**Kick-off: omni wheel with its own servo, for toy-brick robots**

Schools build small robots from toy bricks and want them to drive in any direction without steering. We will supply one drive module: an omni wheel on a continuously turning servo, used in threes or fours. Plan for 30,000 a year.

**Driving**
- Each wheel carries 1.25 kg on hard, dry indoor floors.
- At 4.8 V: 87 rpm unloaded, endless both ways; 0.049 N·m running, 0.088 N·m peak, 2.6 W. It must also accept 6 V.
- Sideways, the drag stays under a tenth of the load.
- The axle rises and falls by no more than 1 mm as the wheel turns.

**Size**
- Wheel up to 72 mm across; module up to 60 mm along the axle and 70 g.
- With its mounting level, everything but the wheel clears the floor by 20 mm.

**Fits**
- Bricks: 8 mm grid, 9.6 mm high, studs 4.8 x 1.8 mm. Pin holes are 4.8 mm, counterbored 6.2 x 0.8 mm, with centres 5.7 mm above the brick's underside. The servo stays within two studs (16 mm) of width and mounts by pins or studs.
- With the wheel off, the servo turns the toy's own gears, whose cross holes take a 4.8 mm axle with 1.8 mm arms.
- Controller: three 0.64 mm square pins at 2.54 mm; 50 Hz pulses, with 1,500 µs for stop.

**Handling**
- A hand may push the wheel on with 100 N.
- Children will hold the driven wheel or turn it by force. Neither may break the drive.
- Hair winds into wheels, so a teacher must be able to open ours with a small screwdriver.

We are a components maker with our own toolroom, plastics, machining and assembly lines. Regular suppliers cover castings, pressings, sintered and turned parts, springs, rubber, electronics and catalogue hardware.

**Design reasoning**

**What one wheel has to do**

The payload puts 1.25 × 9.81 = 12.3 N on the floor contact. The servo is at most 16 mm wide, so 20 mm of clearance needs a wheel radius of at least 28 mm; the limit is 36 mm. I take 32 mm. At 87 rpm that gives 0.29 m/s. The running torque pushes with 0.049 / 0.032 = 1.5 N and the peak with 2.75 N, which needs a grip of 2.75 / 12.3 = 0.22. Bare hard plastic is marginal there, so the rollers get a soft tread.

**Two rows keep the wheel round**

One row of six rollers is narrower. But each roller covers only about 29° of the rim, and over the 31° gaps the axle drops 32 × (1 − cos 15.3°) = 1.1 mm. That misses the 1 mm limit. Two rows of six, half a pitch apart, close the gaps. Each roller is 12.4 mm thick and 17.4 mm long, and its outline is an arc of the 64 mm circle. The wheel becomes 27 mm wide.

**Hanging the wheel close to the servo**

An outer bearing would relieve the axle, but a brick beam outside the wheel makes the module 53 + 8 = 61 mm long. The wheel therefore overhangs, and I shorten the lever. Only a narrow gear tower rises towards the hub, and the inner rollers turn around it, reaching 3.5 mm below its top. They pass 19.6 mm from the axis; the roof's furthest corner is at 17.5 mm.

The outer row still loads the cross axle 17.3 mm from its root: 12.3 × 17.3 / 7 mm³ = 30 MPa. Glass-filled nylon carries that at rest. Gear, journal and cross axle are one moulding, so no joint sits at the root.

A fixed 1.6 mm hardened pin runs up inside this piece, and its 5.4 mm journal turns in an acetal bush. Moments about the pin's root give the bush about 12.3 × 28.3 / 10 = 35 N, or 3.3 MPa over 1.95 mm of length.

**Four gear stages between two brick walls**

A small 12,500 rpm motor, 8 x 10 x 12 mm, would turn the wheel at 87 rpm through 144:1, but with nothing left for gear friction. I therefore take 137:1. Three stages would take 5.2:1 each. An 8-tooth pinion then needs a 42-tooth wheel, which at module 0.3 is 12.6 mm across, in a room 11.4 mm wide. Four stages fit, stacked in turn on two axles 6.5 mm apart: 9:31, 9:41, 11:32 and 8:24. Modules grow from 0.2 to 0.4 with the torque.

The motor stalls at 1.65 mN·m. At 87% a stage, the wheel could get 1.65 × 137 × 0.57 = 0.129 N·m. Running torque is 38% of that, at about 0.24 A.

The gears are acetal, except for a nylon first gear between two acetal ones and the glass-filled output gear. Both fast meshes thus pair unlike plastics.

**Letting go before the teeth do**

A solid train is simpler, but a child's hand would then load every tooth. I split the third wheel from its pinion and join them by six 40° dogs under a spring. It presses with 7.4 N, and 8.7 N as the dogs ride over. The ramps hold 8.7 × 3 mm × tan 46° = 27 N·mm; friction of the sliding wheel should bring that to about 33. Through the last stage this makes 33 × 3 × 0.87 = 86 N·mm at the wheel. Forced from the wheel, the clutch lets go at 33 × 3 / 0.87 = 114 N·mm. The output teeth then carry 114 / 4.8 = 24 N, or 24 / (3.2 × 0.4 × 0.34) = 55 MPa at their roots.

**Rollers that drop into the hub**

Pins pushed in through the rim would need cross holes and slides in the mould. Instead, each 2 x 21.8 mm needle roller lies in a slot open to the hub's face, and a screwed plate shuts six slots at once. The floor's load lands on the slot's side wall, not on the plate. At the middle of a 20 mm span it bends the pin to 12.3 × 20 / 4 / 0.785 = 78 MPa, which hardened steel bears easily.

Ball bearings in twelve rollers aren't needed. A polypropylene core on a greased pin drags about 0.25 × 1 / 6.2 = 4% of the load.

An acetal insert joins hub and cross axle. Its 1.2 mm floor bears on the axle's end, four small ribs grip the tips, and a screw holds it. Hub and outer plate trap its flange, so push and pull both reach the axle.

**A case that is also a brick**

The case is 23.8 x 15.8 mm, three studs by two. Ears extend it to 39.8 mm and carry pin holes 32 mm apart, with studs above and recesses below. The middle part has a deck that holds the motor and both axles, so one mould sets the distances between them. A cover closes it below and the tower part above.

**Moulds for 30,000 sets**

Case, hub and plates are ABS, which is stiff and holds brick fits. Only the middle case needs slides, for its pin holes. The hub parts round the middle of its rim, and all its pockets open to one face or the other. With 360,000 rollers a year, treads are moulded straight onto ribbed cores. Pins, screws, motor and socket are bought; the clutch's sleeve is turned from brass and its spring coiled.

**Board and lead**

One 20.6 x 11 mm board is soldered to the motor's tabs, so no wires run between them. It carries the controller, an H-bridge and a self-resetting fuse that lies against the motor; none of these is drawn. Three 1.2 mm cores leave through the cover's wall, where a tongue on the middle case squeezes them by 0.2 mm. They can be folded down a channel and out through a notch in the bottom edge.

**Putting it together and opening it**

1. Press both axles into the deck.
2. Solder motor, board and lead; push them in from below; add the cover with its foam pad.
3. Stack the gears and the staked clutch from above, and grease them.
4. Add the upper case with its bush and drive four long screws from below.
5. Press the insert into the hub, lay in six rollers a side and screw on the plates.
6. Push the wheel on and drive its screw.

To clear hair from the outer row, a teacher takes out the six screws of its plate. For the inner row, the wheel screw comes out first and the wheel comes off.

**Check against the brief**

The harder clutch spring and the stronger last-stage teeth called for below aren't in the model yet.

- **Payload 1.25 kg:** the cross axle bears it at rest, at 30 MPa. Each turn reverses that, and the 0.3 mm radii at the flutes' ends raise it, so its fatigue strength has to be worked out and tested. I estimate up to 380 MPa in the steel pin inside, which hardened steel bears; creep of the ABS boss that holds the pin is to be tested. I estimate that the wheel leans up to 2.7°, taking 0.44 of the 0.6 mm between plate and tower and 0.19 of the 0.3 mm under the insert's nose; to be tested.
- **87 rpm, endless:** nothing in the train stops it either way. The motor's free speed gives 12,500 / 136.9 = 91 rpm; at 144:1 it would be 87, and gear friction would take it below the brief. The lower ratio costs 5% of the torque and leaves 4.7% of the speed for friction, or 1.65 × 0.047 = 0.08 mN·m at the motor. Whether the greased train stays under that is to be tested.
- **0.049 N·m running:** within the motor's torque. At full payload the bush takes another 35 × 0.1 × 2.7 = 9 N·mm, so motor heat is to be tested.
- **0.088 N·m peak:** missed. I expect 0.086, and about 0.077 at full payload. Friction may move the slip point between 0.07 and 0.11. The clutch spring must press harder, so that even the weakest clutch passes 88 + 9 = 97 N·mm. The last stage's teeth must be strengthened with it, since a forced wheel then loads them with up to 55 × 0.11 / 0.086 × 97 / 70 = 97 MPa, and acetal bears about 65. In acetal they would have to be 3.2 × 97 / 65 = 4.8 mm wide. That lifts the bush and the wheel by 1.6 mm and lengthens both pins, so the tower, the load on the output pin and the wheel's lean have to be worked out with it.
- **2.6 W:** 4.8 × 0.55 = 2.64 W stalled, missed by 0.04 W. The controller must hold the current to 0.54 A, unless the buyer, still to be asked, means a rounded figure. 6 V operation is to be tested.
- **Sideways drag:** 4% from the pins; the tread's rolling loss is to be tested.
- **Axle rise:** the lean lifts the outer row by 14.6 × sin 2.7° = 0.7 mm if the wheel leans as far on the inner row. With half the lever there it leans less, which adds up to 0.3 mm and leaves nothing of the 1 mm. Both leans have to be worked out and tested, and the pin's boss stiffened if they pass it.
- **Wheel 64 mm, length 52.9 mm, mass 63.3 g:** met, against 72 mm, 60 mm and 70 g; the wider teeth make the length 54.5 mm.
- **Floor clearance:** 32 − 7.9 = 24 mm against 20, about 1 mm less as the wheel leans; met with the lead's side up, since the lead loops out beyond the case.
- **Two studs wide:** met at 15.8 mm by the case. Just above the notch the cover's sunk panel is only 0.8 mm deep, and a lead folded down over it would stand 0.4 mm proud, 0.3 mm past the two studs. The channel therefore runs 1.1 mm deep right down to the notch, which keeps the lead at 7.9 + 0.1 = 8.0 mm from the middle, with nothing to spare. Whether it lies that flat where it bends down out of the wall is to be tested.
- **Brick fits:** to be tested. The cross axle is only 5 mm long, so a full 8 mm gear sits on part of its bore. With the wheel on, the ears' studs take only low plates, since a full brick there would hit the wheel.
- **Controller plug and pulses:** the bought socket has three ways at 2.54 mm for 0.64 mm pins, which meets the plug. The controller's program is still to be written, so pulses and stop are to be tested.
- **100 N push:** the smallest thrust face sees 100 / 2.8 mm² = 36 MPa, which acetal bears. The ABS deck under it is to be tested.
- **Held or forced wheel:** to be tested. With the harder spring the strongest clutch slips at 0.11 × 97 / 70 = 0.15 N·m, above the motor's 0.129. Greased or not, it may then hold all that the motor gives, and the fuse must protect it.
- **Small screwdriver:** met by cross-recessed screws of 1.4 and 1.7 mm, though threads cut in ABS bear only so many openings.
- **30,000 a year:** suits these moulds, but the fine gears need precision ones.

The main weakness is the overhang. A 50 N knock on the outer row brings the cross axle to about 120 MPa, roughly the strength of damp glass-filled nylon. That stays open: the steel pin must reach further up the axle, which takes a shorter wheel screw, or the tower must catch the hub sooner. The case is unsealed, and there is no brake.

design.py (build123d, millimetres) builds the pieces and their assembly, and ends with product, the parts list, where each made piece names the folder of its shop programs. Its other words: bodies: what moves as one, the first standing still; joins: how the copies of a body hold; joints: a tree, each at 0 in the pose drawn; couples: gears, screws, belts and cables; springs: their two ends; cables: drawn only; order: each copy with the way it comes from, and how far; show: about six seconds of the product at work; stands: false if it is held, hung or bolted down; mounted: what a wall, door or bench holds; part_of: the larger machine; carries: the load of its use; yearly: how many are made in a year; spec: the ratings, loads, sizes and flows of such a product; drives: what moves each axis; tools: tool points with their payload. Part 1 of 2:

FILE: design.py
"""Omni wheel with two rows of six rollers, on a continuous micro servo that fits toy bricks."""
import math

from build123d import *


# Toy brick standard (LEGO Technic): grid, studs, pin holes and cross axle
GRID, BRICK_H, BRICK_GAP, SKIRT = 8, 9.6, 0.2, 1.5
STUD_D, STUD_H, STUD_HOLLOW = 4.88, 1.8, 1.6  # hollow studs, a little over a brick's recess so that they grip
SOCKET_H, TUBE_D, PEG_D = 1.9, 6.5, 3.2
TUBE_BORE, STUD_BORE = 4.2, 3  # thicker walls than a brick's, so that they fill
PIN_HOLE_D, PIN_HOLE_Z, PIN_SEAT_D, PIN_SEAT_H = 4.8, 5.7, 6.2, 0.8
AXLE_D, AXLE_ARM = 4.8, 1.8
DRAFT, FINE_DRAFT = 1, 0.6  # the finer one on brick faces and in bores

# Servo case; names in _Z are heights above the cover's underside
CASE_L, CASE_W, EARS_L = 3 * GRID - BRICK_GAP, 2 * GRID - BRICK_GAP, 5 * GRID - BRICK_GAP
EAR_X = 2 * GRID
MIDDLE_Z, UPPER_Z, UPPER_H, EAVES_H, ROOF_R = BRICK_H, 2 * BRICK_H, 6.4, 1, 0.8
PANEL_X, PANEL_DEPTH, PANEL_SLOPE, LEDGE_SLOPE = 9.4, 0.8, 0.6, 0.5
RIB_X, RIB_W, RIB_ROOT = 4, 0.8, 1.4
SILL_H, BAND_H, NOTCH_W = 1.4, 1.5, 4.4
CHANNEL_W, CHANNEL_DEPTH, CHANNEL_Z = 6.4, 1.1, 2.7
DIMPLE_X, DIMPLE_D, DIMPLE_H = 8, 1.8, 0.2
TOWER_Z, TOWER_R, TOWER_WALL, BUMP_R = 29.4, 6.4, 1, 3.4  # gear tower
ROOM_L, ROOM_W, PILLAR_R, LEDGE_R, LEDGE_H = 21.2, 11.4, 1.7, 2.5, 0.3
FLOOR_Z, DECK_Z, DECK_T, ROOF_T = 2.9, 16.2, 1, 1.2
CASE_SCREW_D, CASE_SCREW_L, CASE_SCREW_Z = 1.2, 20, 2.8
CASE_SCREWS = [(x, y) for x in (-10.1, 10.1) for y in (-5.8, 5.8)]
CASE_PILOT_D, CASE_PILOT_H, CASE_HOLE_D, CASE_HEAD_D = 0.95, 4.3, 1.35, 2.4
LIP_L, LIP_T, LIP_H, TAB_L, SEAM_PLAY = 15, 1.1, 0.8, 5, 0.07  # lips that locate the case parts
SLOT_W, TONGUE_T, PINCH = 3.9, 1.2, 0.2  # the lead's way out and its strain relief
CRADLE_X, CRADLE_T, CRADLE_H = 3.5, 1.3, 4  # ribs that hold the motor
BOSS_D, BOSS_Z, BEAM_T = 4.6, 9.9, 1.1  # boss of the output shaft, and the ribs that tie it to the walls
SHAFT_PAD_D, PIN_PAD_D = 3.6, 2.1  # thrust pads round the two axles

# Gear train, 137:1; each stage is (module, pinion teeth, wheel teeth)
# With all play taken up the contact ratios are 1.16, 1.14, 1.17 and 1.14.
# Teeth, axles, journal and clutch run in silicone grease, which is not drawn
STAGES = [(0.2, 9, 31), (0.25, 9, 41), (0.3, 11, 32), (0.4, 8, 24)]
PRESSURE_ANGLE, SHIFT, PINION_ADDENDUM, TIP_CLEARANCE = 20, 0.4, 0.95, 0.2  # the last three in modules
BACKLASH = 0.05  # comes off the wheels' teeth; damp nylon takes up 0.015 of it
MOTOR_CENTRES, GEAR_CENTRES = 4, 6.5
RATIOS = [wheel / pinion for m, pinion, wheel in STAGES]
OUTPUT_X = -GRID / 2
IDLER_X = OUTPUT_X + GEAR_CENTRES
MOTOR_X = IDLER_X + MOTOR_CENTRES
RUN, END_PLAY = 0.04, 0.15  # play of a gear's bore on its axle, and each stack's float
FIRST_Z, FIRST_FACE, FIRST_H = 17.45, 0.8, 2.2
SECOND_Z, SECOND_FACE, NECK_D, NECK_H, COLLAR_D, COLLAR_H = 18.45, 1, 4.3, 0.7, 2.7, 0.4
OUTPUT_Z, OUTPUT_FACE = 23.95, 3.2
GATE_D, GATE_WELL_D, GATE_WELL_H = 0.9, 1.5, 0.3  # each wheel's gate lies in a well, off its thrust face
FIRST_GATE_R, SECOND_GATE_R, CLUTCH_GATE_R, OUTPUT_GATE_R = 1.85, 2.8, 3.45, 2.3

# Both axles are hardened pins that stand fast in the deck; the gears turn on them
PIN_GRIP = 0.015  # their press, as a share of the diameter
PIN_SHORT = 0.2  # they are drawn at their longest, and may be this much shorter
SHAFT_D, SHAFT_L, SHAFT_Z = 1.6, 20, 11.1  # runs up into the cross axle and takes the wheel's overhang
SHAFT_ROOM = 0.45  # between its end and the floor of the output gear's bore
CLUTCH_PIN_D, CLUTCH_PIN_L, CLUTCH_PIN_PLAY = 1, 12.5, 0.02  # its top is held by the upper case

# Output: a journal in a bush that is pressed into the tower, and the cross axle above it
JOURNAL_D, JOURNAL_RUN, BLEND_H, AXLE_TOP_Z = 5.4, 0.12, 0.4, 34.4  # the bush's press takes 0.04 off the play
BUSH_D, BUSH_GRIP, BUSH_FLANGE_D, BUSH_FLANGE_H, BUSH_EDGE = 7.2, 0.06, 8, 0.5, 0.15
BUSH_Z = OUTPUT_Z + OUTPUT_FACE + END_PLAY
WHEEL_SCREW_D, WHEEL_SCREW_L, WHEEL_PILOT_D = 1.4, 4, 1.1

# Overload clutch on the idler axis: the spring presses the wheel's notches onto the pinion's dogs
SLEEVE_Z = FIRST_Z + FIRST_H
SLEEVE_D, SLEEVE_BORE, SLEEVE_FLANGE_D, SLEEVE_FLANGE_H = 3.2, 2.5, 4.3, 0.3
STEM_D, STAKE_D = 2.48, 2.9  # the pinion's stem is staked into the sleeve's countersink
SPRING_D, SPRING_WIRE, SPRING_COILS, SPRING_FREE, SPRING_L = 4.2, 0.45, 1.5, 3.9, 2.5
SPRING_Z = SLEEVE_Z + SLEEVE_FLANGE_H
CLUTCH_FACE, CLUTCH_WEB, DISC_D, DISC_T = 2.4, 0.6, 7, 0.7
DISC_Z = SPRING_Z + SPRING_L + CLUTCH_WEB
CLUTCH_Z, SLEEVE_L = DISC_Z - CLUTCH_FACE, DISC_Z - SLEEVE_Z
DOGS, DOG_R0, DOG_R1, DOG_H, DOG_TIP, DOG_RAMP = 6, 2.6, 3.4, 0.25, 0.7, 40  # tip and ramp at the mean radius

# Motor, flat-sided can of size M10, and its board
MOTOR_D, MOTOR_FLATS, MOTOR_L, MOTOR_CAP, MOTOR_SHAFT = 10, 8, 12, 1.8, 0.8
MOTOR_BOSS_D, MOTOR_BOSS_H, ARMATURE_D, MOTOR_PLAY, MOTOR_RPM = 3, 0.3, 5.8, 0.02, 12500
MOTOR_TAB_Y, MOTOR_TAB_W, MOTOR_TAB_T, MOTOR_TAB_L = 3.3, 1, 0.25, 1.05
PINION_Z, PINION_H, PINION_COLLAR_D, PINION_COLLAR_H = 16.6, 1.75, 2.6, 0.7
PINION_FLAT_X = 0.95  # a flat on the collar keeps the gate's stub clear of the deck
PINION_BORE = MOTOR_SHAFT - 0.012  # on the motor's knurled shaft, which is drawn plain
BOARD_L, BOARD_W, BOARD_T, BOARD_NOTCH_R, BOARD_HOLE_D, BOARD_TAB_D = 20.6, 11, 0.8, 2, 3.4, 1.25
BOARD_Z = DECK_Z - MOTOR_L - BOARD_T
FOAM_L, FOAM_W, FOAM_X = 9, 4, 5.5  # holds the motor up against the deck
PAD_PITCH, PAD_Y = 1.4, -3.7  # solder pads of the lead

WHEEL_D, WHEEL_W, WHEEL_Z, WHEEL_TURN = 64, 27, 39.4, 1
ROLLERS, ROLLER_D, ROLLER_L, ROLLER_EDGE = 6, 12.4, 17.4, 0.8
PITCH = 360 / ROLLERS
ROLLER_R, ROW_Z = (WHEEL_D - ROLLER_D) / 2, (WHEEL_W - ROLLER_D) / 2
HUB_D, HUB_W, HUB_EDGE, POST_CORNER = 60.4, 19.2, 0.4, 0.7
WINDOW_L, WINDOW_GAP, WINDOW_CORNER = 18.2, 0.8, 0.9
POCKET_GAP, WEB_T, HUB_WALL, HUB_RIB, HUB_BOSS_D = 0.9, 1.8, 1.5, 1.2, 16.4
CELL_R, CORING_R, CORING_L, CORING_W = 23, 27.8, 4, 1.7
RETAINER_D, RETAINER_T, RETAINER_PLAY = 57.6, 1.2, 0.2
DISH_D, DISH_H, DISH_SLOPE = 20, 0.2, 1  # its middle is sunk, so that the loaded wheel leans clear of the gear tower
SEAT_Z = HUB_W / 2 - RETAINER_T
HUB_SCREW_R, HUB_SCREW_D, HUB_SCREW_L, HUB_PILOT_D, HUB_PILOT_H = 25, 1.7, 5, 1.35, 5
CUP_D, CUP_H, CUP_BORE, CUP_DEPTH = 5, 1.2, 3.4, 1.5  # sunk screw seats of the retainer
ROLLER_PIN_D, ROLLER_PIN_L = 2, 21.8  # a needle roller to DIN 5402-3, at its longest
ROLLER_PIN_PLAY, ROLLER_PIN_END_PLAY, FUNNEL = 0.12, 0.22, 0.5  # of its slot, across and at each end
CORE_D, CORE_BORE, CORE_NOSE_D, CORE_NOSE_H = 5.6, 2.15, 4, 0.2
CORE_RIBS, CORE_RIB_D, CORE_RIB_T, CORE_RIB_L = 6, 8.4, 1.1, 12
INSERT_D, INSERT_FLANGE_D, INSERT_FLANGE_H, INSERT_NOSE_D, INSERT_WELL_D = 12, 13.7, 1.5, 9, 9.1
KEY_W, KEY_H, INSERT_GRIP, FLANGE_PLAY = 1.5, 0.55, 0.06, 0.3  # the insert is pressed in from the outer side
NOSE_Z, INSERT_FLOOR_T = 29.7, 1.2  # the nose clears the tower, and the floor bears on the axle's end
AXLE_PLAY, AXLE_TIP_PLAY = 0.04, 0.2  # of the cross socket, across an arm and over the tips
CRUSH_W, CRUSH_L, CRUSH_GRIP = 0.5, 1.7, 0.03  # four ribs at its floor grip the axle's tips with about 20 N

# Lead and socket (JR servo socket: three ways at 2.54 for 0.64 square pins)
WIRE_D, WIRE_PITCH = 1.2, 1.25
LEAD_Z = BOARD_Z + BOARD_T + WIRE_D / 2 + 0.05
COIL = [  # troughs and crests in turn: x, y, z, and how far the half turn that follows swings along x
    (-0.8, -14, LEAD_Z, -1.2), (4.3, -14, 15.4, 0), (9.2, -14, 4.9, 1.1), (15.3, -15, 13.2, -2.4),
    (19.1, -14, 0.3, 2.4), (23.7, -12, 7.3, -2.4), (26.4, -11, -2.7, 2.2), (30.3, -9, 4.4, -2.1),
    (32.7, -8, -4.6, 1.7), (35.3, -7, 2.7, -2), (38.2, -6, -6, 2), (40.2, -5, 2.4, -1.8),
    (43, -4, -6.5, 1.8), (45.4, -3, 1, -1.7), (48.6, -2, -7.4, 1.8), (50, -1, 0.5, 0)]
COIL_END, COIL_END_WAY = (50.3, 3.8, -3), (0.4, 0.4, -0.8)
SOCKET_L, SOCKET_W, SOCKET_T, SOCKET_COLLAR_L, SOCKET_COLLAR_W = 14, 7.7, 2.6, 4.6, 8.3
SOCKET_AT, SOCKET_YAW, SOCKET_DIP, SOCKET_ROLL = (56.2, 3, -8.6), -32, 37, 28
CONTACT_PITCH, CONTACT_W, CONTACT_FROM, CONTACT_TO, CONTACT_PIN = 2.54, 1.6, 1.5, 13, 0.64
SERVO_Z = 19.28  # the cover's height above the socket's lowest corner

BOTTOM = (Align.CENTER, Align.CENTER, Align.MIN)
TOP = (Align.CENTER, Align.CENTER, Align.MAX)


def level(z):
    return Plane.XY.offset(z)


def lean(height, angle=FINE_DRAFT):
    """How far a drafted wall leans over its height."""
    return height * math.tan(math.radians(angle))


def polar(radius, angle):
    return radius * math.cos(angle), radius * math.sin(angle)


def rims(part, z, radius):
    """The circular edges of that radius at height z."""
    return [e for e in part.edges().filter_by(GeomType.CIRCLE) if abs(e.arc_center.Z - z) < 0.01 and abs(e.radius - radius) < 0.06]


def gear_radii(stage):
    """Profile shift, tip radius and root radius of a stage's pinion and of its wheel; the wheel's shift suits the centres."""
    module, small, large = STAGES[stage]
    centres = GEAR_CENTRES if stage else MOTOR_CENTRES
    shift = centres / module - (small + large) / 2 - SHIFT
    pinion_tip, wheel_tip = module * (small / 2 + SHIFT + PINION_ADDENDUM), module * (large / 2 + shift + 1)
    room = centres - TIP_CLEARANCE * module
    return (SHIFT, pinion_tip, room - wheel_tip), (shift, wheel_tip, room - pinion_tip)


def teeth_sketch(stage, pinion, z=0):
    """Involute teeth with round roots; the first tooth points along +x."""
    module, count = STAGES[stage][0], STAGES[stage][1 if pinion else 2]
    shift, tip, root = gear_radii(stage)[0 if pinion else 1]
    alpha, step = math.radians(PRESSURE_ANGLE), 2 * math.pi / count
    base, thinning = module * count / 2 * math.cos(alpha), 0 if pinion else BACKLASH / module
    foot = max(base, root + 0.35 * module)

    def half(radius):
        roll = math.acos(base / radius)
        return (math.pi / 2 + 2 * shift * math.tan(alpha) - thinning) / count + math.tan(alpha) - alpha - math.tan(roll) + roll

    flank = [(r, half(r)) for r in (foot, 0.6 * foot + 0.4 * tip, tip)]
    with BuildSketch(level(z)) as teeth:
        with BuildLine():
            for turn in (k * step for k in range(count)):
                rising, falling = ([polar(r, turn + side * a) for r, a in flank] for side in (-1, 1))
                ThreePointArc(*rising)
                ThreePointArc(rising[2], polar(tip, turn), falling[2])
                ThreePointArc(*falling[::-1])
                ThreePointArc(falling[0], polar(root, turn + step / 2), polar(foot, turn + step - half(foot)))
        make_face()
    return teeth.sketch


def gate_well(radius):
    """The well in a wheel's underside in which its gate breaks off."""
    with BuildPart() as well:
        with Locations((radius, 0)):
            Cone(GATE_WELL_D / 2, GATE_WELL_D / 2 - GATE_WELL_H / 2, GATE_WELL_H, align=BOTTOM)
    return well.part


def cross_sketch(z, diameter, arm):
    with BuildSketch(level(z)) as cross:
        Rectangle(2 * diameter, arm)
        Rectangle(arm, 2 * diameter)
        Circle(diameter / 2, mode=Mode.INTERSECT)
        fillet(cross.vertices().sort_by_distance((0, 0, 0))[:4], 0.45)
    return cross.sketch


def room_sketch(z):
    """The inside of all three case parts, with a screw pillar in each corner."""
    with BuildSketch(level(z)) as room:
        Rectangle(ROOM_L, ROOM_W)
        with Locations(*CASE_SCREWS):
            Circle(PILLAR_R, mode=Mode.SUBTRACT)
        fillet(room.vertices(), 0.4)
    return room.sketch


def panel_sketch(z):
    """Three sunk panels between the ribs of each long side."""
    face, back = CASE_W / 2, CASE_W / 2 - PANEL_DEPTH
    with BuildSketch(level(z)) as panels:
        Polygon((-PANEL_X + PANEL_SLOPE, back), (PANEL_X - PANEL_SLOPE, back), (PANEL_X + PANEL_SLOPE, face + PANEL_DEPTH),
                (-PANEL_X - PANEL_SLOPE, face + PANEL_DEPTH), align=None)
        with GridLocations(2 * RIB_X, 1, 2, 1):
            Polygon((-RIB_ROOT / 2, back), (RIB_ROOT / 2, back), (RIB_W / 2, face), (RIB_W / 2, CASE_W), (-RIB_W / 2, CASE_W), (-RIB_W / 2, face),
                    align=None, mode=Mode.SUBTRACT)
        mirror(about=Plane.XZ)
    return panels.sketch


def ledge_sketch(z, way):
    """The slope that ends the panels at height z; way is 1 if they lie above it."""
    face, back = CASE_W / 2 - 0.1, CASE_W / 2 - PANEL_DEPTH - 0.1
    with BuildSketch(Plane.YZ) as ledges:
        Polygon((back, z), (face, z), (back, z + way * LEDGE_SLOPE), align=None)
        mirror(about=Plane.YZ)
    return ledges.sketch


def tower_sketch(z, inset=0):
    with BuildSketch(level(z)) as tower:
        with Locations((OUTPUT_X, 0)):
            Circle(TOWER_R - inset)
        with Locations((IDLER_X, 0)):
            Circle(BUMP_R - inset)
        fillet([v for v in tower.vertices() if abs(v.Y) > 0.1], 0.8)
    return tower.sketch


def motor_sketch(z, grow=0, x=0):
    with BuildSketch(level(z)) as can:
        with Locations((x, 0)):
            Circle(MOTOR_D / 2 + grow)
            Rectangle(MOTOR_FLATS + 2 * grow, 2 * MOTOR_D, mode=Mode.INTERSECT)
    return can.sketch


def ear_slot():
    """Open at the ear's top and halfway along its pin hole: the relief into which the lip of a Technic pin springs."""
    mouth, depth = BRICK_H - PIN_HOLE_Z, BRICK_H - PIN_HOLE_Z + PIN_SEAT_D / 2
    with BuildPart() as slot:
        with BuildSketch(Plane.XZ):
            with Locations((0, PIN_HOLE_Z)):
                Circle(PIN_SEAT_D / 2)
                Trapezoid(PIN_SEAT_D, mouth, 90 + FINE_DRAFT, align=(Align.CENTER, Align.MIN))
        extrude(amount=GRID / 2, both=True)
        with BuildSketch(level(BRICK_H - depth)):
            Rectangle(GRID, 2 * PIN_SEAT_H)
        extrude(amount=depth, taper=-FINE_DRAFT, mode=Mode.INTERSECT)
    return slot.part


def make_bottom_cover():
    with BuildPart() as cover:
        with BuildSketch():
            RectangleRounded(CASE_L, CASE_W, 0.2)
        extrude(amount=BRICK_H, taper=FINE_DRAFT)
        extrude(panel_sketch(SILL_H), BRICK_H, taper=-FINE_DRAFT, mode=Mode.SUBTRACT)
        extrude(ledge_sketch(SILL_H, 1), PANEL_X + 0.1, both=True)
        with BuildSketch(level(CHANNEL_Z)):  # the lead can be folded down here and laid through the notch
            with Locations((0, -CASE_W / 2)):
                RectangleRounded(CHANNEL_W, 2 * CHANNEL_DEPTH, 0.3)
        extrude(amount=BRICK_H, taper=-FINE_DRAFT, mode=Mode.SUBTRACT)
        with Locations((0, -CASE_W / 2)):  # as deep right down to the notch, so that the folded lead stays within two studs
            Box(NOTCH_W, 2 * CHANNEL_DEPTH, CHANNEL_Z, align=BOTTOM, mode=Mode.SUBTRACT)
        extrude(room_sketch(BRICK_H), FLOOR_Z - BRICK_H, taper=FINE_DRAFT, mode=Mode.SUBTRACT)
        with BuildSketch(level(FLOOR_Z)):  # ledges that stop the board if a knock squeezes the foam
            with Locations(*CASE_SCREWS):
                Circle(LEDGE_R)
            Rectangle(ROOM_L, ROOM_W, mode=Mode.INTERSECT)
        extrude(amount=LEDGE_H)
        with BuildSketch(level(BRICK_H)):  # tabs that enter the middle case
            with GridLocations(ROOM_L + LIP_T, 1, 2, 1):
                Rectangle(LIP_T, TAB_L)
        extrude(amount=LIP_H)
        chamfer(cover.faces().group_by(Axis.Z)[-1].edges(), 0.3)
        with BuildSketch(level(LEAD_Z - WIRE_D / 2)):
            with Locations((0, -CASE_W / 2 + CHANNEL_DEPTH)):
                Rectangle(SLOT_W, 3)
        extrude(amount=BRICK_H, taper=-FINE_DRAFT, mode=Mode.SUBTRACT)
        with BuildSketch():  # underside of a 2 x 3 brick
            Rectangle(CASE_L - 2 * SKIRT, CASE_W - 2 * SKIRT)
            with GridLocations(GRID, 1, 2, 1):
                Circle(TUBE_D / 2, mode=Mode.SUBTRACT)
                Circle(TUBE_BORE / 2)
            Rectangle(NOTCH_W, 2 * CASE_W)
        extrude(amount=SOCKET_H, mode=Mode.SUBTRACT)
        with Locations(*CASE_SCREWS):
            Cylinder(CASE_HEAD_D / 2, CASE_SCREW_Z, align=BOTTOM, mode=Mode.SUBTRACT)
            Cone(CASE_HOLE_D / 2, CASE_HOLE_D / 2 + lean(BRICK_H), BRICK_H, align=BOTTOM, mode=Mode.SUBTRACT)
    return cover.part


def make_middle_case():
    ceiling, deck, foot = DECK_Z - MIDDLE_Z, DECK_Z + DECK_T - MIDDLE_Z, BOSS_Z - MIDDLE_Z
    slot = ear_slot()
    with BuildPart() as case:
        with BuildSketch(Plane.XZ):
            Trapezoid(EARS_L, BRICK_H, 90 - FINE_DRAFT, align=(Align.CENTER, Align.MIN))
        extrude(amount=CASE_W / 2, both=True)
        extrude(panel_sketch(0), BRICK_H - BAND_H, mode=Mode.SUBTRACT)
        extrude(ledge_sketch(BRICK_H - BAND_H, -1), PANEL_X + 0.1, both=True)
        with Locations((0, 0, BRICK_H)), GridLocations(2 * EAR_X, GRID, 2, 2):
            Cylinder(STUD_D / 2, STUD_H, align=BOTTOM)
        with Locations((0, 0, BRICK_H + STUD_H)), GridLocations(2 * EAR_X, GRID, 2, 2):
            Hole(STUD_BORE / 2, STUD_HOLLOW)
        fillet(case.faces().group_by(Axis.Z)[-1].edges(), 0.2)
        with BuildSketch(level(PIN_HOLE_Z)) as pin_hole:  # a core pin from each side
            waist, mouth, seat = PIN_HOLE_D / 2, PIN_HOLE_D / 2 + lean(CASE_W / 2 - PIN_SEAT_H), CASE_W / 2 - PIN_SEAT_H
            Polygon((0, 0), (waist, 0), (mouth, seat), (PIN_SEAT_D / 2, seat), (PIN_SEAT_D / 2, CASE_W / 2), (0, CASE_W / 2), align=None)
            mirror(about=Plane.XZ)
        bore = revolve(axis=Axis((0, 0, PIN_HOLE_Z), (0, 1, 0)), mode=Mode.PRIVATE)
        with GridLocations(2 * EAR_X, 1, 2, 1):
            add(bore, mode=Mode.SUBTRACT)
            add(slot, mode=Mode.SUBTRACT)
        with BuildSketch():  # underside of a 1 x 2 brick in each ear
            with GridLocations(2 * EAR_X, 1, 2, 1):
                Rectangle(GRID - BRICK_GAP - 2 * SKIRT, CASE_W - 2 * SKIRT)
                Circle(PEG_D / 2, mode=Mode.SUBTRACT)
        extrude(amount=SOCKET_H, mode=Mode.SUBTRACT)
        extrude(room_sketch(0), ceiling, taper=FINE_DRAFT, mode=Mode.SUBTRACT)
        extrude(room_sketch(BRICK_H), deck - BRICK_H, mode=Mode.SUBTRACT)
        with Locations((0, 0, BRICK_H)):  # seats of the upper case's lips and the cover's tabs
            Box(LIP_L + 2 * SEAM_PLAY, ROOM_W + 2 * (LIP_T + SEAM_PLAY), LIP_H + SEAM_PLAY, align=TOP, mode=Mode.SUBTRACT)
        Box(ROOM_L + 2 * (LIP_T + SEAM_PLAY), TAB_L + 2 * SEAM_PLAY, LIP_H + SEAM_PLAY, align=BOTTOM, mode=Mode.SUBTRACT)
        with BuildSketch(level(ceiling)):  # the long rib ends at the motor's flat, where the clutch pin stops on it
            with Locations((CRADLE_X, 0)):
                Rectangle(CRADLE_T, ROOM_W + 1)
            with Locations((OUTPUT_X, 0)):
                Rectangle(BEAM_T, ROOM_W + 1)
                Rectangle(ROOM_L + 2 * OUTPUT_X + 1, BEAM_T)
        extrude(amount=-CRADLE_H, taper=FINE_DRAFT)
        extrude(motor_sketch(ceiling - CRADLE_H, MOTOR_PLAY + lean(CRADLE_H), MOTOR_X), CRADLE_H, taper=FINE_DRAFT, mode=Mode.SUBTRACT)
        with BuildSketch(level(ceiling)):
            with Locations((OUTPUT_X, 0)):
                Circle(BOSS_D / 2)
        extrude(amount=foot - ceiling, taper=DRAFT)
        for x, pad, top, axle, end in ((OUTPUT_X, SHAFT_PAD_D, SECOND_Z, SHAFT_D, SHAFT_Z), (IDLER_X, PIN_PAD_D, FIRST_Z, CLUTCH_PIN_D, DECK_Z)):
            with Locations((x, 0, top - MIDDLE_Z)):
                Cylinder(pad / 2, top - MIDDLE_Z - deck, align=TOP)
                CounterSinkHole(axle * (1 - PIN_GRIP) / 2, axle / 2 + 0.12, top - end, 90)
        with Locations(Location((MOTOR_X, 0, ceiling), (180, 0, 0))):
            CounterSinkHole((MOTOR_BOSS_D + MOTOR_PLAY) / 2, MOTOR_BOSS_D / 2 + 0.1, DECK_T, 90)
        with BuildSketch():  # the tongue shuts the cover's slot and pinches the lead
            with Locations((0, -(ROOM_W + TONGUE_T) / 2)):
                Rectangle(SLOT_W, TONGUE_T)
        extrude(amount=LEAD_Z + WIRE_D / 2 - PINCH - MIDDLE_Z, taper=FINE_DRAFT)
        with Locations(*CASE_SCREWS):
            Cone(CASE_HOLE_D / 2 + lean(BRICK_H), CASE_HOLE_D / 2, BRICK_H, align=BOTTOM, mode=Mode.SUBTRACT)
    return case.part


def make_upper_case():
    eaves, ceiling, tower = UPPER_H - EAVES_H, UPPER_H - ROOF_T, TOWER_Z - UPPER_Z
    seat = BUSH_Z + BUSH_FLANGE_H - UPPER_Z
    with BuildPart() as case:
        with BuildSketch(level(eaves), mode=Mode.PRIVATE) as outline:
            RectangleRounded(CASE_L, CASE_W, ROOF_R + 0.1)
        extrude(outline.sketch, EAVES_H)
        fillet(case.faces().sort_by(Axis.Z)[-1].edges(), ROOF_R)
        extrude(outline.sketch, -eaves, taper=FINE_DRAFT)
        extrude(panel_sketch(eaves), -UPPER_H, taper=-FINE_DRAFT, mode=Mode.SUBTRACT)
        extrude(ledge_sketch(eaves, -1), PANEL_X + 0.1, both=True)
        extrude(tower_sketch(UPPER_H), tower - UPPER_H, taper=DRAFT)
        fillet(case.faces().sort_by(Axis.Z)[-1].edges(), 0.6)
        extrude(room_sketch(0), ceiling, taper=FINE_DRAFT, mode=Mode.SUBTRACT)
        extrude(tower_sketch(ceiling, TOWER_WALL), seat - ceiling, taper=DRAFT, mode=Mode.SUBTRACT)
        with BuildSketch():
            with GridLocations(1, ROOM_W + LIP_T, 1, 2):
                Rectangle(LIP_L, LIP_T)
        extrude(amount=-LIP_H)
        chamfer(case.faces().group_by(Axis.Z)[0].edges(), 0.3)
        with Locations(Location((OUTPUT_X, 0, seat), (180, 0, 0))):  # seat of the bush
            CounterSinkHole((BUSH_D - BUSH_GRIP) / 2, BUSH_D / 2 + BUSH_EDGE, tower - seat, 90)
        with Locations(Location((IDLER_X, 0, BUSH_Z - UPPER_Z), (180, 0, 0))):  # pad with a funnel for the clutch pin
            Cylinder(SHAFT_PAD_D / 2, BUSH_FLANGE_H, align=TOP)
            CounterSinkHole((CLUTCH_PIN_D + CLUTCH_PIN_PLAY) / 2, CLUTCH_PIN_D / 2 + 0.3, DECK_Z + CLUTCH_PIN_L + 0.1 - BUSH_Z, 90)
        with Locations((DIMPLE_X, 0, UPPER_H)):
            Hole(DIMPLE_D / 2, DIMPLE_H)
        with Locations(Rotation(180, 0, 0)), Locations(*CASE_SCREWS):
            CounterSinkHole(CASE_PILOT_D / 2, CASE_SCREW_D / 2 + 0.1, CASE_PILOT_H, 60)
    return case.part


def make_output_bush():
    with BuildPart() as bush:
        Cylinder(BUSH_D / 2, TOWER_Z - BUSH_Z, align=BOTTOM)
        chamfer(bush.edges().group_by(Axis.Z)[-1], BUSH_EDGE)
        Cylinder(BUSH_FLANGE_D / 2, BUSH_FLANGE_H, align=BOTTOM)
        Hole((JOURNAL_D + JOURNAL_RUN) / 2)
        chamfer(rims(bush, 0, (JOURNAL_D + JOURNAL_RUN) / 2), BUSH_EDGE)
    return bush.part


def make_motor_pinion():
    with BuildPart() as pinion:
        Cylinder(PINION_COLLAR_D / 2, PINION_COLLAR_H, align=BOTTOM)
        split(bisect_by=Plane.YZ.offset(PINION_FLAT_X), keep=Keep.BOTTOM)
        extrude(teeth_sketch(0, True, PINION_COLLAR_H), PINION_H - PINION_COLLAR_H)
        Hole(PINION_BORE / 2)
    return pinion.part


def make_first_gear():
    well = gate_well(FIRST_GATE_R)
    with BuildPart() as gear:
        extrude(teeth_sketch(0, False), FIRST_FACE)
        extrude(teeth_sketch(1, True, FIRST_FACE), FIRST_H - FIRST_FACE)
        Hole((CLUTCH_PIN_D + RUN) / 2)
        chamfer(rims(gear, 0, (CLUTCH_PIN_D + RUN) / 2), 0.2)
        add(well, mode=Mode.SUBTRACT)
    return gear.part


def make_second_gear():
    """Its collar is the output gear's thrust face."""
    height, neck, well = OUTPUT_Z - SECOND_Z, SECOND_FACE + NECK_H, gate_well(SECOND_GATE_R)
    with BuildPart() as gear:
        extrude(teeth_sketch(1, False), SECOND_FACE)
        Cylinder(NECK_D / 2, neck, align=BOTTOM)
        extrude(teeth_sketch(2, True, neck), height - COLLAR_H - neck)
        Cylinder(COLLAR_D / 2, height, align=BOTTOM)
        Hole((SHAFT_D + RUN) / 2)
        chamfer(rims(gear, 0, (SHAFT_D + RUN) / 2), 0.2)
        add(well, mode=Mode.SUBTRACT)
    return gear.part


def dog(z, grow=0):
    """One clutch tooth that hangs under height z; it widens with the radius, so that its ramps bear along their whole length."""
    run, mean = 1 / math.tan(math.radians(DOG_RAMP)), (DOG_R0 + DOG_R1) / 2
    root, height = DOG_TIP / 2 + DOG_H * run, DOG_H + grow / 2
    with BuildPart() as tooth:
        for radius in (DOG_R0 - grow, DOG_R1 + grow):
            wide, narrow = root * radius / mean, (root - height * run) * radius / mean
            with BuildSketch(Plane.YZ.offset(radius)):
                Polygon((-wide, z), (-narrow, z - height), (narrow, z - height), (wide, z), align=None)
        loft(ruled=True)
    return tooth.part


def make_clutch_wheel():
    notch, well, seat = dog(CLUTCH_FACE, 0.1), gate_well(CLUTCH_GATE_R), CLUTCH_FACE - CLUTCH_WEB
    with BuildPart() as wheel:
        extrude(teeth_sketch(2, False), CLUTCH_FACE)
        Hole((SLEEVE_D + RUN) / 2)
        Cylinder(SPRING_D / 2 + 0.15, seat, align=BOTTOM, mode=Mode.SUBTRACT)  # seat of the spring
        chamfer(rims(wheel, 0, SPRING_D / 2 + 0.15), 0.3)
        with PolarLocations(0, DOGS):
            add(notch, mode=Mode.SUBTRACT)
        add(well, mode=Mode.SUBTRACT)
    return wheel.part


def clutch_pinion(staked):
    """Teeth, disc with its dogs, and the stem; as moulded, the stem is longer by what makes the head."""
    tooth, bore, head = dog(0), (CLUTCH_PIN_D + RUN) / 2, (STAKE_D - STEM_D) / 2
    spare = head * head * (STEM_D / 2 + head / 3) / (STEM_D ** 2 / 4 - bore * bore)
    end = -SLEEVE_L if staked else -SLEEVE_L - spare
    with BuildPart() as pinion:
        Cylinder(DISC_D / 2, DISC_T, align=BOTTOM)
        extrude(teeth_sketch(3, True, DISC_T), OUTPUT_Z + OUTPUT_FACE - DISC_Z - DISC_T)
        with PolarLocations(0, DOGS):
            add(tooth)
        Cylinder(STEM_D / 2, -end, align=TOP)
        if staked:
            with Locations((0, 0, end)):
                Cone(STAKE_D / 2, STEM_D / 2, head, align=BOTTOM)
        Hole(bore)
        chamfer(rims(pinion, end, bore), BUSH_EDGE)
    return pinion.part


def make_clutch_pinion():
    return clutch_pinion(staked=True)


def make_clutch_sleeve():
    """The clutch wheel slides on it, and its flange is the spring's seat."""
    with BuildPart() as sleeve:
        Cylinder(SLEEVE_D / 2, SLEEVE_L, align=BOTTOM)
        chamfer(sleeve.edges().group_by(Axis.Z)[-1], 0.1)
        Cylinder(SLEEVE_FLANGE_D / 2, SLEEVE_FLANGE_H, align=BOTTOM)
        Hole(SLEEVE_BORE / 2)
        chamfer(rims(sleeve, 0, SLEEVE_BORE / 2), (STAKE_D - SLEEVE_BORE) / 2)
        chamfer(rims(sleeve, SLEEVE_L, SLEEVE_BORE / 2), 0.08)
    return sleeve.part


def make_clutch_spring():
    with BuildPart() as spring:  # the coil's envelope as fitted
        Cylinder(SPRING_D / 2, SPRING_L, align=BOTTOM)
        Hole(SPRING_D / 2 - SPRING_WIRE)
    return spring.part


def make_output_gear():
    """Gear, journal and cross axle in one; it turns on the output shaft and in the bush."""
    shoulder, top, well = TOWER_Z - OUTPUT_Z, AXLE_TOP_Z - OUTPUT_Z, gate_well(OUTPUT_GATE_R)
    journal, axle, bore = JOURNAL_D / 2, AXLE_D / 2, (SHAFT_D + RUN) / 2
    with BuildPart() as gear:
        with BuildSketch(Plane.XZ):  # the journal blends into the axle, whose tip has a lead-in
            with BuildLine():
                Polyline((axle, shoulder + BLEND_H), (axle, top - 0.3), (axle - 0.3, top), (0, top), (0, 0), (journal, 0), (journal, shoulder))
                TangentArc((axle, shoulder + BLEND_H), (journal, shoulder), tangent=(0, -1))
            make_face()
        revolve(axis=Axis.Z)
        with BuildSketch(level(shoulder)):  # four flutes with rounded floors leave the cross
            with GridLocations(AXLE_D + AXLE_ARM, AXLE_D + AXLE_ARM, 2, 2):
                RectangleRounded(AXLE_D, AXLE_D, 0.4)
        cutter = extrude(amount=top, mode=Mode.PRIVATE)
        add(cutter.fillet(0.3, cutter.edges().group_by(Axis.Z)[0]), mode=Mode.SUBTRACT)
        extrude(teeth_sketch(3, False), OUTPUT_FACE)
        Cylinder(bore, SHAFT_Z + SHAFT_L + SHAFT_ROOM - OUTPUT_Z, align=BOTTOM, mode=Mode.SUBTRACT)
        chamfer(rims(gear, 0, bore), 0.15)
        with Locations((0, 0, top)):
            CounterSinkHole(WHEEL_PILOT_D / 2, WHEEL_SCREW_D / 2 + 0.05, top, 60)
        add(well, mode=Mode.SUBTRACT)
    return gear.part


def dowel(diameter, length):
    with BuildPart() as pin:
        Cylinder(diameter / 2, length, align=BOTTOM)
        chamfer(pin.edges().filter_by(GeomType.CIRCLE), diameter / 10)
    return pin.part


def make_output_shaft():
    return dowel(SHAFT_D, SHAFT_L)


def make_clutch_pin():
    return dowel(CLUTCH_PIN_D, CLUTCH_PIN_L)


def make_roller_pin():
    return dowel(ROLLER_PIN_D, ROLLER_PIN_L)


def tapping_screw(d, length):
    """Pan head with a cross recess; the shank points to -z."""
    with BuildPart() as screw:
        Cylinder(0.95 * d, 0.82 * d, align=BOTTOM)
        fillet(screw.edges().group_by(Axis.Z)[-1], 0.35 * d)
        Cylinder(d / 2, length - 0.8 * d, align=TOP)
        with Locations((0, 0, -length)):
            Cone(0.1 * d, d / 2, 0.8 * d, align=BOTTOM)
        with BuildSketch(level(0.82 * d)):
            Rectangle(d, 0.25 * d)
            Rectangle(0.25 * d, d)
        extrude(amount=-0.45 * d, mode=Mode.SUBTRACT)
    return screw.part


def make_case_screw():
    return tapping_screw(CASE_SCREW_D, CASE_SCREW_L)


def make_retainer_screw():
    return tapping_screw(HUB_SCREW_D, HUB_SCREW_L)


def make_wheel_screw():
    return tapping_screw(WHEEL_SCREW_D, WHEEL_SCREW_L)


def make_foam_pad():
    with BuildPart() as pad:
        Box(FOAM_L, FOAM_W, BOARD_Z - FLOOR_Z, align=BOTTOM)  # 0.8 thick when free; drawn as it sits
    return pad.part


def make_motor_can():
    with BuildPart() as can:
        extrude(motor_sketch(0), MOTOR_CAP - MOTOR_L)
        fillet(can.faces().sort_by(Axis.Z)[-1].edges(), 0.5)
        Cylinder(MOTOR_BOSS_D / 2, MOTOR_BOSS_H, align=BOTTOM)
        with Locations((0, 0, -1)):
            Cylinder(ARMATURE_D / 2 + 0.2, MOTOR_L, align=TOP, mode=Mode.SUBTRACT)
        Hole((MOTOR_SHAFT + MOTOR_PLAY) / 2)
    return can.part


def make_motor_cap():
    """The brush cap, with the rear bearing and two solder tabs."""
    with BuildPart() as cap:
        extrude(motor_sketch(-MOTOR_L), MOTOR_CAP)
        with Locations((0, 0, -MOTOR_L)):
            Cylinder(MOTOR_BOSS_D / 2, MOTOR_BOSS_H, align=TOP)
            with GridLocations(1, 2 * MOTOR_TAB_Y, 1, 2):
                Box(MOTOR_TAB_W, MOTOR_TAB_T, MOTOR_TAB_L, align=TOP)
        with Locations((0, 0, MOTOR_CAP - MOTOR_L)):
            CounterBoreHole((MOTOR_SHAFT + MOTOR_PLAY) / 2, ARMATURE_D / 2, MOTOR_CAP - 0.6, MOTOR_CAP + 0.3)
    return cap.part


def make_motor_rotor():
    with BuildPart() as rotor:
        with BuildSketch(level(-1.5)):  # three wound poles
            Circle(ARMATURE_D / 2)
            with PolarLocations(ARMATURE_D / 2, 3):
                SlotOverall(3, 0.8, mode=Mode.SUBTRACT)
        extrude(amount=-7.5)
        with Locations((0, 0, -1.1)):  # spacer and commutator
            Cylinder(0.9, MOTOR_L - 1.8, align=TOP)
        with Locations((0, 0, -MOTOR_L)):
            Cylinder(MOTOR_SHAFT / 2, MOTOR_L + PINION_Z + PINION_H - DECK_Z, align=BOTTOM)
        chamfer(rotor.edges().group_by(Axis.Z)[-1], 0.1)
    return rotor.part


def make_board():
    with BuildPart() as board:
        with BuildSketch():
            Rectangle(BOARD_L, BOARD_W)
            with Locations(*CASE_SCREWS):
                Circle(BOARD_NOTCH_R, mode=Mode.SUBTRACT)
            with Locations((MOTOR_X, 0)):
                Circle(BOARD_HOLE_D / 2, mode=Mode.SUBTRACT)
                with GridLocations(1, 2 * MOTOR_TAB_Y, 1, 2):
                    Circle(BOARD_TAB_D / 2, mode=Mode.SUBTRACT)
        extrude(amount=BOARD_T)
    return board.part


def barrel_sketch(gap, length):
    """Half a roller's section about the x axis: its crown is an arc of the wheel's circle, grown by gap."""
    with BuildSketch() as section:
        with Locations((0, -ROLLER_R)):
            Circle(WHEEL_D / 2 + gap)
        Rectangle(length, ROLLER_D, align=(Align.CENTER, Align.MIN), mode=Mode.INTERSECT)
    return section.sketch


def roller_pocket():
    """Room for the roller that lies at -y on the hub's upper face."""
    with BuildPart(mode=Mode.PRIVATE) as ends:
        with BuildSketch(Plane.XZ):
            with Locations((0, HUB_W)):
                Trapezoid(WINDOW_L + 2 * lean(HUB_W - ROW_Z, DRAFT), HUB_W + 1, 90 - DRAFT, rotation=180, align=(Align.CENTER, Align.MIN))
        extrude(amount=WHEEL_D)
    with BuildPart() as bay:
        with BuildSketch(level(WEB_T / 2)):
            with Locations((0, -2 * ROLLER_R)):
                Circle(WHEEL_D / 2 + POCKET_GAP)
            with Locations((0, -ROLLER_R)):
                Rectangle(WINDOW_L + 2, ROLLER_D, align=(Align.CENTER, Align.MIN), mode=Mode.INTERSECT)
        extrude(amount=HUB_W / 2)
        draft(bay.faces().filter_by(lambda f: abs(f.normal_at().Z) < 0.1), level(WEB_T / 2), -DRAFT)
        add(ends.part, mode=Mode.INTERSECT)
    with BuildPart() as pocket:
        revolve(Pos(0, -ROLLER_R, ROW_Z) * barrel_sketch(WINDOW_GAP, WINDOW_L + 2), Axis((0, -ROLLER_R, ROW_Z), (1, 0, 0)))
        add(ends.part, mode=Mode.INTERSECT)
        fillet(pocket.faces().filter_by(GeomType.PLANE).edges(), WINDOW_CORNER)
        add(bay.part)
    return pocket.part


def hub_coring():
    """For the post at +x on the upper face: the cell between two ribs, the coring behind the rim and the screw's seat and hole."""
    with BuildPart() as coring:
        with BuildSketch(level(SEAT_Z)) as cell:
            Circle(CELL_R)
            Circle(HUB_BOSS_D / 2, mode=Mode.SUBTRACT)
            with PolarLocations(2 * ROLLER_R, ROLLERS, PITCH / 2):
                Circle(WHEEL_D / 2 + POCKET_GAP + HUB_WALL, mode=Mode.SUBTRACT)
            with PolarLocations(0, ROLLERS // 2, PITCH / 2, 180):
                Rectangle(HUB_D, HUB_RIB, mode=Mode.SUBTRACT)
            add(cell.faces().sort_by(Axis.X)[-1], mode=Mode.REPLACE)
            fillet(cell.vertices(), 1)
            with Locations((CORING_R, 0)):
                SlotOverall(CORING_L, CORING_W, rotation=90)
        extrude(amount=WEB_T / 2 - SEAT_Z, taper=DRAFT)
        with Locations((HUB_SCREW_R, 0, SEAT_Z)):
            Cone((CUP_D + RETAINER_PLAY) / 2, (CUP_D + RETAINER_PLAY) / 2 + lean(CUP_H, DRAFT), CUP_H, align=TOP)
        with Locations((HUB_SCREW_R, 0, SEAT_Z - CUP_H)):
            Cone(HUB_PILOT_D / 2 - lean(HUB_PILOT_H), HUB_PILOT_D / 2, HUB_PILOT_H, align=TOP)
            Cone(HUB_PILOT_D / 2, HUB_SCREW_D / 2 + 0.1, 0.4, align=TOP)
    return coring.part


def pin_slot():
    """Takes both ends of a roller's pin; the funnel at its mouth centres a pin that is 0.8 off."""
    with BuildPart() as slot:
        with BuildSketch(level(SEAT_Z - FUNNEL)):
            with Locations((0, -ROLLER_R)):
                Rectangle(ROLLER_PIN_L + 2 * ROLLER_PIN_END_PLAY, ROLLER_PIN_D + ROLLER_PIN_PLAY)
        extrude(amount=FUNNEL, taper=-45)
        Cylinder(RETAINER_D / 2 + RETAINER_PLAY / 2, HUB_W, mode=Mode.INTERSECT)
        with BuildSketch(Plane.YZ):
            with Locations((-ROLLER_R, ROW_Z - ROLLER_PIN_D / 2)):
                Rectangle(ROLLER_PIN_D + ROLLER_PIN_PLAY, SEAT_Z - ROW_Z + ROLLER_PIN_D / 2, align=(Align.CENTER, Align.MIN))
            fillet(vertices().group_by(Axis.Y)[0], ROLLER_PIN_D / 2)
        extrude(amount=ROLLER_PIN_L / 2 + ROLLER_PIN_END_PLAY, both=True)
    return slot.part


# The two faces of the hub, each seen as the upper one: the servo's side, then the outer side half a pitch on
HUB_FACES = [Rotation(0, 180, 0), Rotation(0, 0, PITCH / 2)]
ROLLER_SEATS = [face * Rotation(0, 0, k * PITCH) for face in HUB_FACES for k in range(ROLLERS)]


def insert_sketch(z, play=0):
    with BuildSketch(level(z)) as body:
        Circle((INSERT_D + play) / 2)
        Rectangle(INSERT_D / 2 + KEY_H + play / 2, KEY_W + play, align=(Align.MIN, Align.CENTER))
    return body.sketch


def make_hub():
    pocket, coring, slot = roller_pocket(), hub_coring(), pin_slot()
    lip, rim, seat = RETAINER_D / 2 + RETAINER_PLAY, HUB_D / 2 - lean(HUB_W / 2, DRAFT), (INSERT_FLANGE_D + FLANGE_PLAY) / 2
    with BuildPart() as hub:
        with BuildSketch(Plane.XZ):  # the mould parts round the middle of the rim
            Polygon((0, 0), (HUB_D / 2, 0), (rim, HUB_W / 2), (lip + lean(RETAINER_T, DRAFT), HUB_W / 2), (lip, SEAT_Z), (0, SEAT_Z), align=None)
            mirror(about=Plane.XZ)
        revolve(axis=Axis.Z)
        with Locations(*ROLLER_SEATS):
            add(pocket, mode=Mode.SUBTRACT)
        fillet([e for e in hub.edges() if abs(e.center().Z) > HUB_W / 2 - 0.01 and e.length < 2], POST_CORNER)
        outside = hub.faces().filter_by(GeomType.CONE).sort_by(SortBy.AREA)[-2:]
        fillet([e for e in outside.edges() if abs(e.center().Z) > 1 and e.geom_type != GeomType.LINE], HUB_EDGE)
        with Locations(*ROLLER_SEATS):
            add(coring, mode=Mode.SUBTRACT)
            add(slot, mode=Mode.SUBTRACT)
        extrude(insert_sketch(SEAT_Z - INSERT_FLANGE_H, -INSERT_GRIP), -HUB_W, taper=DRAFT, mode=Mode.SUBTRACT)
        with Locations((0, 0, SEAT_Z)):
            Cone(seat - lean(INSERT_FLANGE_H, DRAFT), seat, INSERT_FLANGE_H, align=TOP, mode=Mode.SUBTRACT)
        chamfer(rims(hub, SEAT_Z, seat), 0.3)
    return hub.part


def make_pin_retainer():
    with BuildPart() as retainer:
        with BuildSketch() as plate:
            Circle(RETAINER_D / 2)
            with BuildSketch(mode=Mode.PRIVATE) as bay:
                with Locations((2 * ROLLER_R, 0)):
                    Circle(WHEEL_D / 2 + POCKET_GAP + lean(SEAT_Z, DRAFT))
                Rectangle(2 * WHEEL_D, WINDOW_L + 2 * lean(RETAINER_T, DRAFT), mode=Mode.INTERSECT)
            with PolarLocations(0, ROLLERS, PITCH / 2):
                add(bay.sketch, mode=Mode.SUBTRACT)
            fillet(plate.vertices(), 0.5)
        extrude(amount=RETAINER_T)
        chamfer(retainer.faces().sort_by(Axis.Z)[-1].edges(), 0.3)
        with PolarLocations(HUB_SCREW_R, ROLLERS):
            Cylinder(CUP_D / 2, CUP_H, align=TOP)
        chamfer(rims(retainer, -CUP_H, CUP_D / 2), 0.3)
        with Locations((0, 0, RETAINER_T - DISH_H)):
            Cone(DISH_D / 2, DISH_D / 2 + DISH_SLOPE, DISH_H, align=BOTTOM, mode=Mode.SUBTRACT)
            CounterSinkHole(INSERT_NOSE_D / 2 + RETAINER_PLAY, INSERT_NOSE_D / 2 + 0.4, counter_sink_angle=90)
        with Locations((0, 0, RETAINER_T)), PolarLocations(HUB_SCREW_R, ROLLERS):
            CounterBoreHole(HUB_SCREW_D / 2 + 0.1, CUP_BORE / 2, CUP_DEPTH)
    return retainer.part


def make_drive_insert():
    """Its flange lies on the hub's outer side, so that a pull on the wheel goes straight to the axle."""
    nose, axle_end, flange = NOSE_Z - WHEEL_Z, AXLE_TOP_Z - WHEEL_Z, SEAT_Z - INSERT_FLANGE_H
    floor = axle_end + INSERT_FLOOR_T
    with BuildPart() as insert:
        extrude(insert_sketch(flange), axle_end - flange, taper=DRAFT)
        chamfer(insert.faces().sort_by(Axis.Z)[0].edges(), 0.3)
        with Locations((0, 0, flange)):
            Cone(INSERT_FLANGE_D / 2 - lean(INSERT_FLANGE_H, DRAFT), INSERT_FLANGE_D / 2, INSERT_FLANGE_H, align=BOTTOM)
        with Locations((0, 0, nose)):
            Cone(INSERT_NOSE_D / 2 - lean(axle_end - nose, DRAFT), INSERT_NOSE_D / 2, axle_end - nose, align=BOTTOM)
        chamfer(insert.faces().sort_by(Axis.Z)[0].edges(), 0.4)
        with Locations((0, 0, floor)):
            Cone(INSERT_WELL_D / 2 - lean(SEAT_Z - floor, 2 * DRAFT), INSERT_WELL_D / 2, SEAT_Z - floor, align=BOTTOM, mode=Mode.SUBTRACT)
        extrude(cross_sketch(nose, AXLE_D + AXLE_TIP_PLAY, AXLE_ARM + AXLE_PLAY), axle_end - nose, mode=Mode.SUBTRACT)
        chamfer(insert.faces().sort_by(Axis.Z)[0].inner_wires()[0].edges(), 0.25)
        with BuildSketch(level(axle_end)):
            with PolarLocations(AXLE_D / 2, 4):
                Rectangle(CRUSH_W, CRUSH_W)
            Circle((AXLE_D - CRUSH_GRIP) / 2, mode=Mode.SUBTRACT)
        extrude(amount=-CRUSH_L)
        Hole(WHEEL_SCREW_D / 2 + 0.1)
    return insert.part


def core_body():
    """The roller's core without its bore, along z; its ribs lock the tread."""
    with BuildPart() as core:
        with BuildSketch():
            Circle(CORE_D / 2)
        extrude(amount=ROLLER_L / 2, taper=DRAFT)
        with BuildSketch():
            with PolarLocations(0, CORE_RIBS // 2, 0, 180):
                Rectangle(CORE_RIB_D, CORE_RIB_T)
        extrude(amount=CORE_RIB_L / 2, taper=FINE_DRAFT)
        Cylinder(CORE_NOSE_D / 2, ROLLER_L / 2 + CORE_NOSE_H, align=BOTTOM)
        mirror(about=Plane.XY)
    return core.part


def make_roller_core():
    body = core_body()
    end, mouth = ROLLER_L / 2 + CORE_NOSE_H, CORE_BORE / 2 + lean(ROLLER_L / 2)
    with BuildPart() as core:
        add(body)
        with BuildSketch(Plane.XZ):  # the bore, with a lead-in at each end
            Polygon((0, 0), (CORE_BORE / 2, 0), (mouth, ROLLER_L / 2), (mouth + CORE_NOSE_H, end), (0, end), align=None)
            mirror(about=Plane.XZ)
        revolve(axis=Axis.Z, mode=Mode.SUBTRACT)
    return core.part


def make_roller_tread():
    body = core_body()
    with BuildPart() as tread:
        revolve(Plane.ZX * barrel_sketch(0, ROLLER_L), Axis.Z)
        fillet(tread.faces().filter_by(GeomType.PLANE).edges(), ROLLER_EDGE)
        add(body, mode=Mode.SUBTRACT)
    return tread.part


def make_socket_housing():
    """Along x from the wire end; the latches lie on the face at -z."""
    with BuildPart() as housing:
        along = (Align.MIN, Align.CENTER, Align.CENTER)
        Box(SOCKET_L, SOCKET_W, SOCKET_T, align=along)
        chamfer(housing.edges().filter_by(Axis.X).group_by(Axis.Z)[0], 0.3)  # keys it against going in turned
        Box(SOCKET_COLLAR_L, SOCKET_COLLAR_W, SOCKET_T, align=along)
        with GridLocations(1, CONTACT_PITCH, 1, 3):
            Box(CONTACT_TO, CONTACT_W, CONTACT_W, align=along, mode=Mode.SUBTRACT)
            Box(SOCKET_L, 1, 1, align=along, mode=Mode.SUBTRACT)
        with BuildSketch(level(-SOCKET_T / 2)):  # windows round the latch tongues
            with Locations((SOCKET_L / 2, 0)), GridLocations(1, CONTACT_PITCH, 1, 3):
                Rectangle(5, CONTACT_W)
                Rectangle(4, 1, align=(Align.MAX, Align.CENTER), mode=Mode.SUBTRACT)
        extrude(amount=SOCKET_T / 2, mode=Mode.SUBTRACT)
    return housing.part

def make_socket_contact():
    with BuildPart() as contact:
        with BuildSketch(Plane.YZ.offset(CONTACT_TO)):  # box that takes the pin
            Rectangle(CONTACT_W, CONTACT_W)
            Rectangle(CONTACT_PIN, CONTACT_PIN, mode=Mode.SUBTRACT)
        extrude(amount=-6)
        with BuildSketch(Plane.YZ.offset(CONTACT_FROM)):  # crimp barrel
            Circle(CONTACT_W / 2 - 0.05)
        extrude(amount=CONTACT_TO - CONTACT_FROM - 6)
    return contact.part


def meshed(stage, wheel_turn, toward):
    """The turn of a stage's pinion that meshes with its wheel; the pinion lies in the direction toward (degrees)."""
    _, pinion, wheel = STAGES[stage]
    return toward + 180 + 180 / pinion - (wheel_turn - toward) * wheel / pinion


CLUTCH_TURN = meshed(3, WHEEL_TURN, 0)
SECOND_TURN = meshed(2, CLUTCH_TURN, 180)
FIRST_TURN = meshed(1, SECOND_TURN, 0)
MOTOR_TURN = meshed(0, FIRST_TURN, 0)


def at(x, z, turn=0, y=0):
    return Location((x, y, SERVO_Z + z), (0, 0, turn))


def point(place):
    return [round(v, 3) for v in (place.position if isinstance(place, Location) else place)]


WHEEL = at(OUTPUT_X, WHEEL_Z, WHEEL_TURN)
ROLLER_PLACES = [WHEEL * seat * Location((0, -ROLLER_R, ROW_Z), (0, 90, 0)) for seat in ROLLER_SEATS]
SOCKET = Pos(SOCKET_AT) * at(0, 0, SOCKET_YAW) * Rotation(0, SOCKET_DIP, 0) * Rotation(SOCKET_ROLL, 0, 0)


def lead_core(side):
    """The way of one core (side -1, 0 or 1) from its pad, under the tongue and round the coil to its contact."""
    ahead, up, along = Vector(0, -1, 0), Vector(0, 0, 1), Plane(SOCKET).x_dir
    way = [(Vector(side * pitch, y, LEAD_Z), ahead) for pitch, y in ((PAD_PITCH, PAD_Y), (WIRE_PITCH, -ROOM_W / 2), (WIRE_PITCH, -CASE_W / 2))]
    middle = []  # quarter turns of the flat lead: place, and the way out from the coil's axis
    for a, b in zip(COIL, COIL[1:]):
        swing = Vector(a[3], (a[2] - b[2]) / 2, 0)
        middle += [(Vector(a[:3]), up * (a[2] - b[2])), ((Vector(a[:3]) + Vector(b[:3])) / 2 + swing, swing)]
    middle += [(Vector(COIL[-1][:3]), up), (Vector(COIL_END), Vector(-0.5, 1, 0.2))]
    for k, (spot, outward) in enumerate(middle):
        heading = ahead if k == 0 else Vector(COIL_END_WAY) if k == len(middle) - 1 else middle[k + 1][0] - middle[k - 1][0]
        way.append((spot + heading.cross(outward).normalized() * side * WIRE_PITCH, heading.normalized()))
    way = [(spot + up * SERVO_Z, heading) for spot, heading in way]
    way += [((SOCKET * Pos(x, side * CONTACT_PITCH)).position, along) for x in (-0.5, CONTACT_FROM)]
    return [["servo", point(spot), point(heading)] for spot, heading in way]


if __name__ == "__main__":
    case_screw, retainer, retainer_screw = make_case_screw(), make_pin_retainer(), make_retainer_screw()
    core, tread, roller_pin, contact = make_roller_core(), make_roller_tread(), make_roller_pin(), make_socket_contact()
    assembly = Compound(children=[
        at(0, MIDDLE_Z) * make_middle_case(),  # Middle case-1
        at(0, 0) * make_bottom_cover(),  # Bottom cover-1
        at(0, UPPER_Z) * make_upper_case(),  # Upper case-1
        *[at(x, CASE_SCREW_Z, y=y) * Rotation(180, 0, 0) * case_screw for x, y in CASE_SCREWS],  # Case screw
        at(OUTPUT_X, BUSH_Z) * make_output_bush(),  # Output bush-1
        at(OUTPUT_X, SHAFT_Z) * make_output_shaft(),  # Output shaft-1
        at(IDLER_X, DECK_Z) * make_clutch_pin(),  # Clutch pin-1
        at(FOAM_X, FLOOR_Z) * make_foam_pad(),  # Foam pad-1
        at(0, BOARD_Z) * make_board(),  # Board-1
        at(MOTOR_X, DECK_Z) * make_motor_can(),  # Motor can-1
        at(MOTOR_X, DECK_Z) * make_motor_cap(),  # Motor cap-1
        at(MOTOR_X, DECK_Z) * make_motor_rotor(),  # Motor rotor-1
        at(MOTOR_X, PINION_Z, MOTOR_TURN) * make_motor_pinion(),  # Motor pinion-1
        at(IDLER_X, FIRST_Z, FIRST_TURN) * make_first_gear(),  # First gear-1
        at(OUTPUT_X, SECOND_Z, SECOND_TURN) * make_second_gear(),  # Second gear-1
        at(IDLER_X, DISC_Z, CLUTCH_TURN) * make_clutch_pinion(),  # Clutch pinion-1
        at(IDLER_X, CLUTCH_Z, CLUTCH_TURN) * make_clutch_wheel(),  # Clutch wheel-1
        at(IDLER_X, SLEEVE_Z) * make_clutch_sleeve(),  # Clutch sleeve-1
        at(IDLER_X, SPRING_Z) * make_clutch_spring(),  # Clutch spring-1
        at(OUTPUT_X, OUTPUT_Z, WHEEL_TURN) * make_output_gear(),  # Output gear-1
        WHEEL * make_hub(),  # Hub-1
        WHEEL * make_drive_insert(),  # Drive insert-1
        at(OUTPUT_X, AXLE_TOP_Z + INSERT_FLOOR_T) * make_wheel_screw(),  # Wheel screw-1
        *[WHEEL * face * Pos(0, 0, SEAT_Z) * retainer for face in HUB_FACES],  # Pin retainer
        *[WHEEL * seat * Pos(HUB_SCREW_R, 0, HUB_W / 2 - CUP_DEPTH) * retainer_screw for seat in ROLLER_SEATS],  # Retainer screw
        *[place * Pos(0, 0, -ROLLER_PIN_L / 2) * roller_pin for place in ROLLER_PLACES],  # Roller pin
        *[place * core for place in ROLLER_PLACES],  # Roller core
        *[place * tread for place in ROLLER_PLACES],  # Roller tread
        SOCKET * make_socket_housing(),  # Socket housing-1
        *[SOCKET * Pos(0, side * CONTACT_PITCH) * contact for side in (-1, 0, 1)],  # Socket contact
    ])


def copies(name, numbers):
    return [f"{name}-{n}" for n in numbers]


def made(name, material, finish, **more):
    return {name: {"folder": name.lower().replace(" ", "_"), "material": material, "finish": finish, **more}}


def hinge(name, x, z):
    return {"name": name, "type": "hinge", "on": "servo", "moves": name, "at": point(at(x, z)), "axis": [0, 0, 1]}


def put(names, way=None, travel=30):
    return {"put": names, **({"from": way, "travel": travel} if way else {})}


UP, DOWN = [0, 0, 1], [0, 0, -1]
EACH = range(1, 2 * ROLLERS + 1)
INNER, OUTER = EACH[:ROLLERS], EACH[ROLLERS:]
ROLLER_AXES = [point(Plane(place).z_dir) for place in ROLLER_PLACES]
CASE_GREY, HUB_GREY, GEAR_WHITE = "#66696b plastic", "#959da2 plastic", "#f0eee6 plastic"
MOTOR = f"small brushed DC motor M10, 8 x 10 x 12, knurled 0.8 shaft, 4.8 V, {MOTOR_RPM} rpm, 0.55 A stalled"
SOCKET_NAME = "JR servo socket, 3 ways at 2.54 mm, with crimp contacts, 3 A"

product = {
    "name": "Omni wheel on a brick-compatible micro servo",
    "yearly": 30000,
    "part_of": "omnidirectional robot",
    "stands": False,
    "mounted": ["Middle case-1"],
